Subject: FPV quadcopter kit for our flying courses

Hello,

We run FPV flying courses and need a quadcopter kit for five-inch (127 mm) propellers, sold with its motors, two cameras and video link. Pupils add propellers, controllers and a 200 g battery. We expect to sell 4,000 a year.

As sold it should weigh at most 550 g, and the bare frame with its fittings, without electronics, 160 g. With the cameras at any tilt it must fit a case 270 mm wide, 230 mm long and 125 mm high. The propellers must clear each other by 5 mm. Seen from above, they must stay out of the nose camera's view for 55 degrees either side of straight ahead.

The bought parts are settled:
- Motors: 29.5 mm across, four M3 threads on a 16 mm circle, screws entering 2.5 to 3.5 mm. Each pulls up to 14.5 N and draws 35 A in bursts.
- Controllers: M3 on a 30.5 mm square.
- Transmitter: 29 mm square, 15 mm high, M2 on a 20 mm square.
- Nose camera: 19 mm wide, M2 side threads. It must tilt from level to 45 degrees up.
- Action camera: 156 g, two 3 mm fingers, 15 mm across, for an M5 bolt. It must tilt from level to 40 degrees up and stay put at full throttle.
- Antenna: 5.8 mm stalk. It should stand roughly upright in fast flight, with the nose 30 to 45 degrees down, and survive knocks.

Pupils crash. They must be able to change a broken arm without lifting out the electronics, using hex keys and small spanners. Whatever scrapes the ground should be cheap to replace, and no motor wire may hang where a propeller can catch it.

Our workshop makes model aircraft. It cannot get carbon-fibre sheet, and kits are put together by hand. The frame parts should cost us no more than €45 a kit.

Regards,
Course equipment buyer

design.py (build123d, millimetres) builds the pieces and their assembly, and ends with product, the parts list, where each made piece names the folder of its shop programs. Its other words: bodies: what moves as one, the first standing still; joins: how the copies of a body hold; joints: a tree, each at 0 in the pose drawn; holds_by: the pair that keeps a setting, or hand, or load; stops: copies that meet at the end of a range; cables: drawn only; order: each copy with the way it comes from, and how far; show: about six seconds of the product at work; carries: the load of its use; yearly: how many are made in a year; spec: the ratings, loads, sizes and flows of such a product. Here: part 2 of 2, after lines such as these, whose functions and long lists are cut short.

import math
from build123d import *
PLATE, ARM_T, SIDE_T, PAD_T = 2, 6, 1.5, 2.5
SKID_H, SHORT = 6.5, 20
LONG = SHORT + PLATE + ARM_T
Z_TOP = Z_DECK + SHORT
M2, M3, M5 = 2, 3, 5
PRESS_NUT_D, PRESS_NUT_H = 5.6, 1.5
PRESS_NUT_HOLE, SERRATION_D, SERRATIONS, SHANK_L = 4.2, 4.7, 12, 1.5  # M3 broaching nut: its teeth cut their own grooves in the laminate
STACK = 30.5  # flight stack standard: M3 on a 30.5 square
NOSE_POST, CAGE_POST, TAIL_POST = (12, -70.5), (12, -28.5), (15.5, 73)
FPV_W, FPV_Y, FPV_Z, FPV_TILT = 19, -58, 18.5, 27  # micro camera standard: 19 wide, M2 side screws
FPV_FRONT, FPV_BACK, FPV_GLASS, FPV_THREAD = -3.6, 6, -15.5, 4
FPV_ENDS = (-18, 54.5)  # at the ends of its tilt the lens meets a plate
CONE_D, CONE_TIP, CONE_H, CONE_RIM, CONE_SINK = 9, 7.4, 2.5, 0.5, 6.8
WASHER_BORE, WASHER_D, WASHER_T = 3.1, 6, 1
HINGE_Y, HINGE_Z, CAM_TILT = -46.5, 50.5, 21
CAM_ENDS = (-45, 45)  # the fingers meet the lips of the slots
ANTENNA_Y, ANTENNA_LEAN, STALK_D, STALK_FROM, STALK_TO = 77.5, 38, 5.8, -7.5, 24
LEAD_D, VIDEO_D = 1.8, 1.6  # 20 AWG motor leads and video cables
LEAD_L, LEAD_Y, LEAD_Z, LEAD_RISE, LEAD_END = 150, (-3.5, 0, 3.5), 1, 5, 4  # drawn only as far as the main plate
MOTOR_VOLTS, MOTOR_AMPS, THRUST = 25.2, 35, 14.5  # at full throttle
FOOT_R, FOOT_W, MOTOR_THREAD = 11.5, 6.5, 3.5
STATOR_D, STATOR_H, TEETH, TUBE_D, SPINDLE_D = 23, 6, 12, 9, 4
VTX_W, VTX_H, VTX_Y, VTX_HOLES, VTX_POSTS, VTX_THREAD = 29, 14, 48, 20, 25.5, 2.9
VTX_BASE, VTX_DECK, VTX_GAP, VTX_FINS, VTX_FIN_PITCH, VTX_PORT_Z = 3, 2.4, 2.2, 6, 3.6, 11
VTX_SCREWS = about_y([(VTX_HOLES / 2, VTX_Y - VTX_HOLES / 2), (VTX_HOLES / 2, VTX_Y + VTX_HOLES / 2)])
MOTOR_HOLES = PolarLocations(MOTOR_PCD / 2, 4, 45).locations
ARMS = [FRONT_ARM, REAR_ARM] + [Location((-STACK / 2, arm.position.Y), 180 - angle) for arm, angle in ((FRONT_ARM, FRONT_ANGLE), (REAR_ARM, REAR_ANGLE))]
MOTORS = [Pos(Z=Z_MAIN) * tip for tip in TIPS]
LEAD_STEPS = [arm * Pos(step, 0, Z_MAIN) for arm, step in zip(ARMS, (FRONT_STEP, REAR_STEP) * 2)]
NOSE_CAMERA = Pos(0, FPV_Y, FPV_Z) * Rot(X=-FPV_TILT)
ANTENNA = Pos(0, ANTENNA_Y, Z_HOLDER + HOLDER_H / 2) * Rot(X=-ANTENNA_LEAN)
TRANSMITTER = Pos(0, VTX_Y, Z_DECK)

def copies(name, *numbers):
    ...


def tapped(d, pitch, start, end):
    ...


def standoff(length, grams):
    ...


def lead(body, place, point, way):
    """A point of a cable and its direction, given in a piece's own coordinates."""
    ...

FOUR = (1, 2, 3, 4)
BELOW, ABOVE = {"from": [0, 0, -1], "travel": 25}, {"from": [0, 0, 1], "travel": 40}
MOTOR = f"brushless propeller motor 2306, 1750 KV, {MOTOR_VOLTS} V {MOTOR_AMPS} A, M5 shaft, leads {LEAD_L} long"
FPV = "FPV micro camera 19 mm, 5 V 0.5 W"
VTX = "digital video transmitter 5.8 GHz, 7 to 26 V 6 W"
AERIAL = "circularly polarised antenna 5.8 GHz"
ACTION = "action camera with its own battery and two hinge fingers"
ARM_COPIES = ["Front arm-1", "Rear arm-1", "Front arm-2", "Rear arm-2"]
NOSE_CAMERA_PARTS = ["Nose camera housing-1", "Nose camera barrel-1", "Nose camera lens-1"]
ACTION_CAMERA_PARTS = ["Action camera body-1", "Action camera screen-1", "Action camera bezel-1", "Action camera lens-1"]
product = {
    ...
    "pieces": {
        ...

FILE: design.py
        "Antenna holder": {"folder": "antenna_holder", "material": "TPU", "finish": "#1d1d1e plastic"},
        "Battery pad": {"folder": "battery_pad", "material": "foam", "finish": "#48484a plastic"},
        "Front lead tape": {"folder": "front_lead_tape", "material": "PVC", "finish": "black plastic"},
        "Rear lead tape": {"folder": "rear_lead_tape", "material": "PVC", "finish": "black plastic"},

        "Battery strap": {"folder": "battery_strap", "material": "PA6", "finish": "black plastic"},
        "Motor base": {"bought": MOTOR, "material": "aluminium 7075", "finish": "white paint", "grams": 4.6,
                       "threads": [tapped(M3, 0.5, list(h.position), list(h.position + (0, 0, MOTOR_THREAD))) for h in MOTOR_HOLES]},
        "Motor windings": {"bought": MOTOR, "material": "copper on silicon steel", "finish": "copper", "grams": 17.1},  # 3.2 of it in the three leads
        "Motor bell": {"bought": MOTOR, "material": "aluminium and steel", "finish": "white paint", "grams": 11},
        "Motor shaft": {"bought": MOTOR, "material": "titanium", "finish": "stainless steel", "grams": 2},  # M5 x 0.8 for the pilot's propeller nut
        "Nose camera housing": {"bought": FPV, "material": "aluminium", "finish": "aluminium", "grams": 5,
                                "threads": [tapped(M2, 0.4, [s * FPV_W / 2, 0, 0], [s * (FPV_W / 2 - FPV_THREAD), 0, 0]) for s in (1, -1)]},
        "Nose camera barrel": {"bought": FPV, "material": "ABS", "finish": "#252527 plastic", "grams": 3},
        "Nose camera lens": {"bought": FPV, "material": "glass", "finish": "#4a3438 plastic", "grams": 0.2},
        "Transmitter case": {"bought": VTX, "material": "aluminium", "finish": "aluminium", "grams": 13,
                             "threads": [tapped(M2, 0.4, [x, y - VTX_Y, 0], [x, y - VTX_Y, VTX_THREAD]) for x, y in VTX_SCREWS]},
        "Transmitter board": {"bought": VTX, "material": "FR4", "finish": "#23261f plastic", "grams": 3},
        "Antenna stalk": {"bought": AERIAL, "material": "PVC", "finish": "black plastic", "grams": 1.5},
        "Antenna element": {"bought": AERIAL, "material": "brass", "finish": "nickel", "grams": 1},
        "Antenna cap": {"bought": AERIAL, "material": "PC", "finish": "clear", "grams": 1},
        "Action camera body": {"bought": ACTION, "material": "PC", "finish": "#454547 plastic", "grams": 152},
        "Action camera screen": {"bought": ACTION, "material": "glass", "finish": "#808183 plastic", "grams": 2},
        "Action camera bezel": {"bought": ACTION, "material": "PC", "finish": "#626366 plastic", "grams": 2},
        "Action camera lens": {"bought": ACTION, "material": "glass", "finish": "#33362f plastic", "grams": 0.3},
        # M3 is tightened to 0.35 N m on laminate and 0.15 N m on nylon, the hinge bolt to 0.5 N m over its nut's drag
        "Long standoff": standoff(LONG, 1.2),
        "Short standoff": standoff(SHORT, 0.8),
        "Cone washer": {"bought": f"countersunk washer M3, {CONE_D} x {CONE_H}, aluminium", "material": "aluminium 6061-T6", "finish": "black anodised", "grams": 0.2},
        "Press nut": {"bought": f"broaching nut M3 for laminate, knurled shank {SERRATION_D} for a hole of {PRESS_NUT_HOLE}", "material": "steel", "finish": "zinc steel",
                      "grams": 0.3, "threads": [tapped(M3, 0.5, [0, 0, PRESS_NUT_H], [0, 0, -SHANK_L])]},
        "Arm screw": {"bought": "ISO10642 M3x14 with thread lock", "finish": "zinc steel"},
        "Stack screw": {"bought": "ISO7380 M3x18", "finish": "zinc steel"},
        "Stack nut": {"bought": "ISO10511 M3"},
        "Bumper screw": {"bought": "ISO7380 M3x10 with thread lock", "finish": "blackened steel"},
        "Root screw": {"bought": "ISO7380 M3x16 with thread lock", "finish": "blackened steel"},
        "Plate screw": {"bought": "ISO7380 M3x8 with thread lock", "finish": "blackened steel"},
        "Mount screw": {"bought": "ISO7380 M3x12 with thread lock", "finish": "blackened steel"},
        "Motor washer": {"bought": f"shim ring {M3} x {WASHER_D} x {WASHER_T}, steel, DIN 988", "material": "steel", "finish": "zinc steel", "grams": 0.2},
        "Motor screw": {"bought": "ISO7380 M3x10 with thread lock", "finish": "blackened steel"},
        "Skid screw": {"bought": "ISO7380 M3x12 with thread lock", "finish": "blackened steel"},
        "Transmitter screw": {"bought": "ISO7045 M2x4 with thread lock"},
        "Camera screw": {"bought": "ISO7045 M2x4 with thread lock"},
        "Hinge nut": {"bought": "ISO7040 M5"},
    },
    "bodies": {"frame": ["Bottom plate-1"], "action camera": ACTION_CAMERA_PARTS, "nose camera": NOSE_CAMERA_PARTS + copies("Camera screw", 1, 2),
               **{f"rotor {n}": [f"Motor bell-{n}", f"Motor shaft-{n}"] for n in FOUR}},
    "joins": [*[[nut, "Main plate-1", "press"] for nut in copies("Press nut", *FOUR)],
              *[[f"{end} lead tape-{n}", f"{end} arm-{n}", "glue"] for end in ("Front", "Rear") for n in (1, 2)],  # the tape's own adhesive
              ["Hinge nut-1", "Camera mount-1", "press"],
              ["Battery pad-1", "Top plate-1", "glue"],  # the pad's own adhesive backing
              ["Battery strap-1", "Top plate-1", "glue"],  # double-sided tape keeps it under the plate while the battery is out
              *[["Antenna holder-1", post, "press"] for post in copies("Short standoff", 3, 4)],
              ["Antenna stalk-1", "Antenna holder-1", "press"]],  # the ferrule is pushed through the soft holder and catches under it
    # Both tilts are set by hand with their screws slack, then clamped. The hinge bolt bends each outer prong 0.25 inward and squeezes
    # the fingers; prongs and fingers are drawn unbent
    "joints": [*[{"name": f"motor {n}", "type": "hinge", "on": "frame", "moves": f"rotor {n}", "at": list(m.position), "axis": [0, 0, 1]} for n, m in zip(FOUR, MOTORS)],
               {"name": "action camera tilt", "type": "hinge", "on": "frame", "moves": "action camera", "at": [0, HINGE_Y, HINGE_Z], "axis": [-1, 0, 0],
                "range": [end - CAM_TILT for end in CAM_ENDS], "holds_by": ["Camera mount-1", "Action camera body-1"]},
               {"name": "nose camera tilt", "type": "hinge", "on": "frame", "moves": "nose camera", "at": [0, FPV_Y, FPV_Z], "axis": [-1, 0, 0],
                "range": [end - FPV_TILT for end in FPV_ENDS], "holds_by": ["Side plate-1", "Nose camera housing-1"]}],
    "stops": [{"joint": "action camera tilt", "at": end - CAM_TILT, "between": ["Action camera body-1", "Camera mount-1"]} for end in CAM_ENDS]
    + [{"joint": "nose camera tilt", "at": end - FPV_TILT, "between": ["Nose camera barrel-1", plate]} for end, plate in zip(FPV_ENDS, ("Bottom plate-1", "Top plate-1"))],
    "cables": [  # twelve phase leads, the nose camera's supply and video lead, the antenna's coaxial lead
        *[{"d": LEAD_D, "finish": "black rubber", "through": [lead("frame", motor, (-TUBE_D / 2 - 2, 0.6 * y, LEAD_Z), (-1, 0, 0)),
                                                              lead("frame", step, (LEAD_RISE, y, LEAD_Z), (-1, 0, 0)),
                                                              lead("frame", step, (0, y, PLATE + LEAD_Z), (-1, 0, 0)),
                                                              lead("frame", step, (-LEAD_END, y, PLATE + LEAD_Z), (-1, 0, 0))]}
          for motor, step in zip(MOTORS, LEAD_STEPS) for y in LEAD_Y],
        {"d": VIDEO_D, "finish": "black rubber", "through": [lead("nose camera", NOSE_CAMERA, (0, FPV_BACK, 6), (0, 1, 0)),
                                                             ["frame", [0, CAGE_POST[1] - 6, Z_TOP - VIDEO_D], [0, 1, 0]],
                                                             ["frame", [0, STACK / 2, Z_TOP - VIDEO_D], [0, 1, 0]],
                                                             lead("frame", TRANSMITTER, (0, -VTX_W / 2, VTX_PORT_Z), (0, 1, 0))]},
        {"d": VIDEO_D, "finish": "black rubber", "through": [lead("frame", TRANSMITTER, (0, VTX_W / 2, VTX_PORT_Z), (0, 1, 0)),
                                                             lead("frame", ANTENNA, (0, 0, STALK_FROM), (0, 0, 1))]}],
    "carries": [{"on": ["Battery pad-1"], "newtons": 16}, {"on": ["Action camera body-1"], "newtons": 12.5}],  # a 200 g battery and the camera at full thrust, 8 g
    "spec": {"size": [245, 186, 113], "grams": 515, "volts": MOTOR_VOLTS, "mates": [["Main plate-1", f"holes {STACK}"]],
             "loads": [{"on": f"Motor base-{n}", "newtons": THRUST, "way": [0, 0, 1]} for n in FOUR]},

    "order": [
        {"put": ["Bottom plate-1"]},
        {"put": ["Bumper-1"], **BELOW},
        {"put": copies("Long standoff", *FOUR), **ABOVE},
        {"put": copies("Bumper screw", 1, 2) + copies("Plate screw", 1, 2), **BELOW},
        {"put": ["Arm key-1"], **ABOVE},
        {"group": "deck", "steps": [
            {"put": ["Main plate-1"]},
            {"put": copies("Press nut", *FOUR), **ABOVE},
            {"put": ["Transmitter case-1", *copies("Transmitter board", 1, 2)], **ABOVE},
            {"put": copies("Transmitter screw", *FOUR), **BELOW},
            {"put": copies("Short standoff", 3, 4), **ABOVE},
            {"put": copies("Plate screw", 3, 4), **BELOW}]},
        {"put": ["@deck"], **ABOVE},
        {"put": copies("Stack screw", *FOUR), **BELOW},
        {"put": copies("Stack nut", *FOUR), **ABOVE},  # left slack until the arms are home in the key
        *[{"put": [name], "from": lead("frame", arm, (0, 0, 0), (1, 0, 0))[2], "travel": 40} for name, arm in zip(ARM_COPIES, ARMS)],
        {"put": copies("Cone washer", *FOUR), **BELOW},
        {"put": copies("Arm screw", *FOUR), **BELOW},
        {"put": copies("Short standoff", 1, 2), **ABOVE},
        {"put": copies("Root screw", 1, 2), **BELOW},
        *[{"put": [f"Motor base-{n}", f"Motor windings-{n}", f"Motor bell-{n}", f"Motor shaft-{n}"], **ABOVE} for n in FOUR],
        {"put": copies("Motor washer", *range(1, 9)), **BELOW},
        {"put": copies("Motor screw", *range(1, 9)), **BELOW},
        {"put": copies("Skid", *FOUR), **BELOW},
        {"put": copies("Skid screw", *range(1, 9)), **BELOW},
        {"put": copies("Front lead tape", 1, 2) + copies("Rear lead tape", 1, 2), **ABOVE},
        {"group": "cage", "steps": [
            {"put": NOSE_CAMERA_PARTS},
            {"put": ["Side plate-1"], "from": [1, 0, 0], "travel": 15},
            {"put": ["Camera screw-1"], "from": [1, 0, 0], "travel": 15},
            {"put": ["Side plate-2"], "from": [-1, 0, 0], "travel": 15},
            {"put": ["Camera screw-2"], "from": [-1, 0, 0], "travel": 15}]},
        {"put": ["@cage"], **ABOVE},
        {"put": ["Antenna holder-1"], **ABOVE},
        {"put": ["Antenna stalk-1", "Antenna element-1", "Antenna cap-1"], "from": lead("frame", ANTENNA, (0, 0, 0), (0, 0, 1))[2], "travel": 25},
        {"group": "roof", "steps": [
            {"put": ["Top plate-1"]},
            {"put": ["Battery pad-1"], **ABOVE},
            {"put": ["Battery strap-1"], "from": [0, 1, 0], "travel": 40}]},
        {"put": ["@roof"], **ABOVE},
        {"group": "mount", "steps": [{"put": ["Camera mount-1"]}, {"put": ["Hinge nut-1"], "from": [-1, 0, 0], "travel": 15}]},
        {"put": ["@mount"], **ABOVE},
        {"put": copies("Mount screw", *FOUR) + copies("Plate screw", 5, 6, 7, 8), **ABOVE},
        {"put": ACTION_CAMERA_PARTS, **ABOVE},
        {"put": ["Hinge bolt-1"], "from": [1, 0, 0], "travel": 30}],
    "show": [{"move": {"action camera tilt": -21, "nose camera tilt": -27}, "seconds": 1},
             {"move": {"action camera tilt": 10, "nose camera tilt": 8}, "seconds": 1.2},
             {"move": {"motor 1": -2160, "motor 2": 2160, "motor 3": 2160, "motor 4": -2160}, "seconds": 3.5, "steady": True}],
}
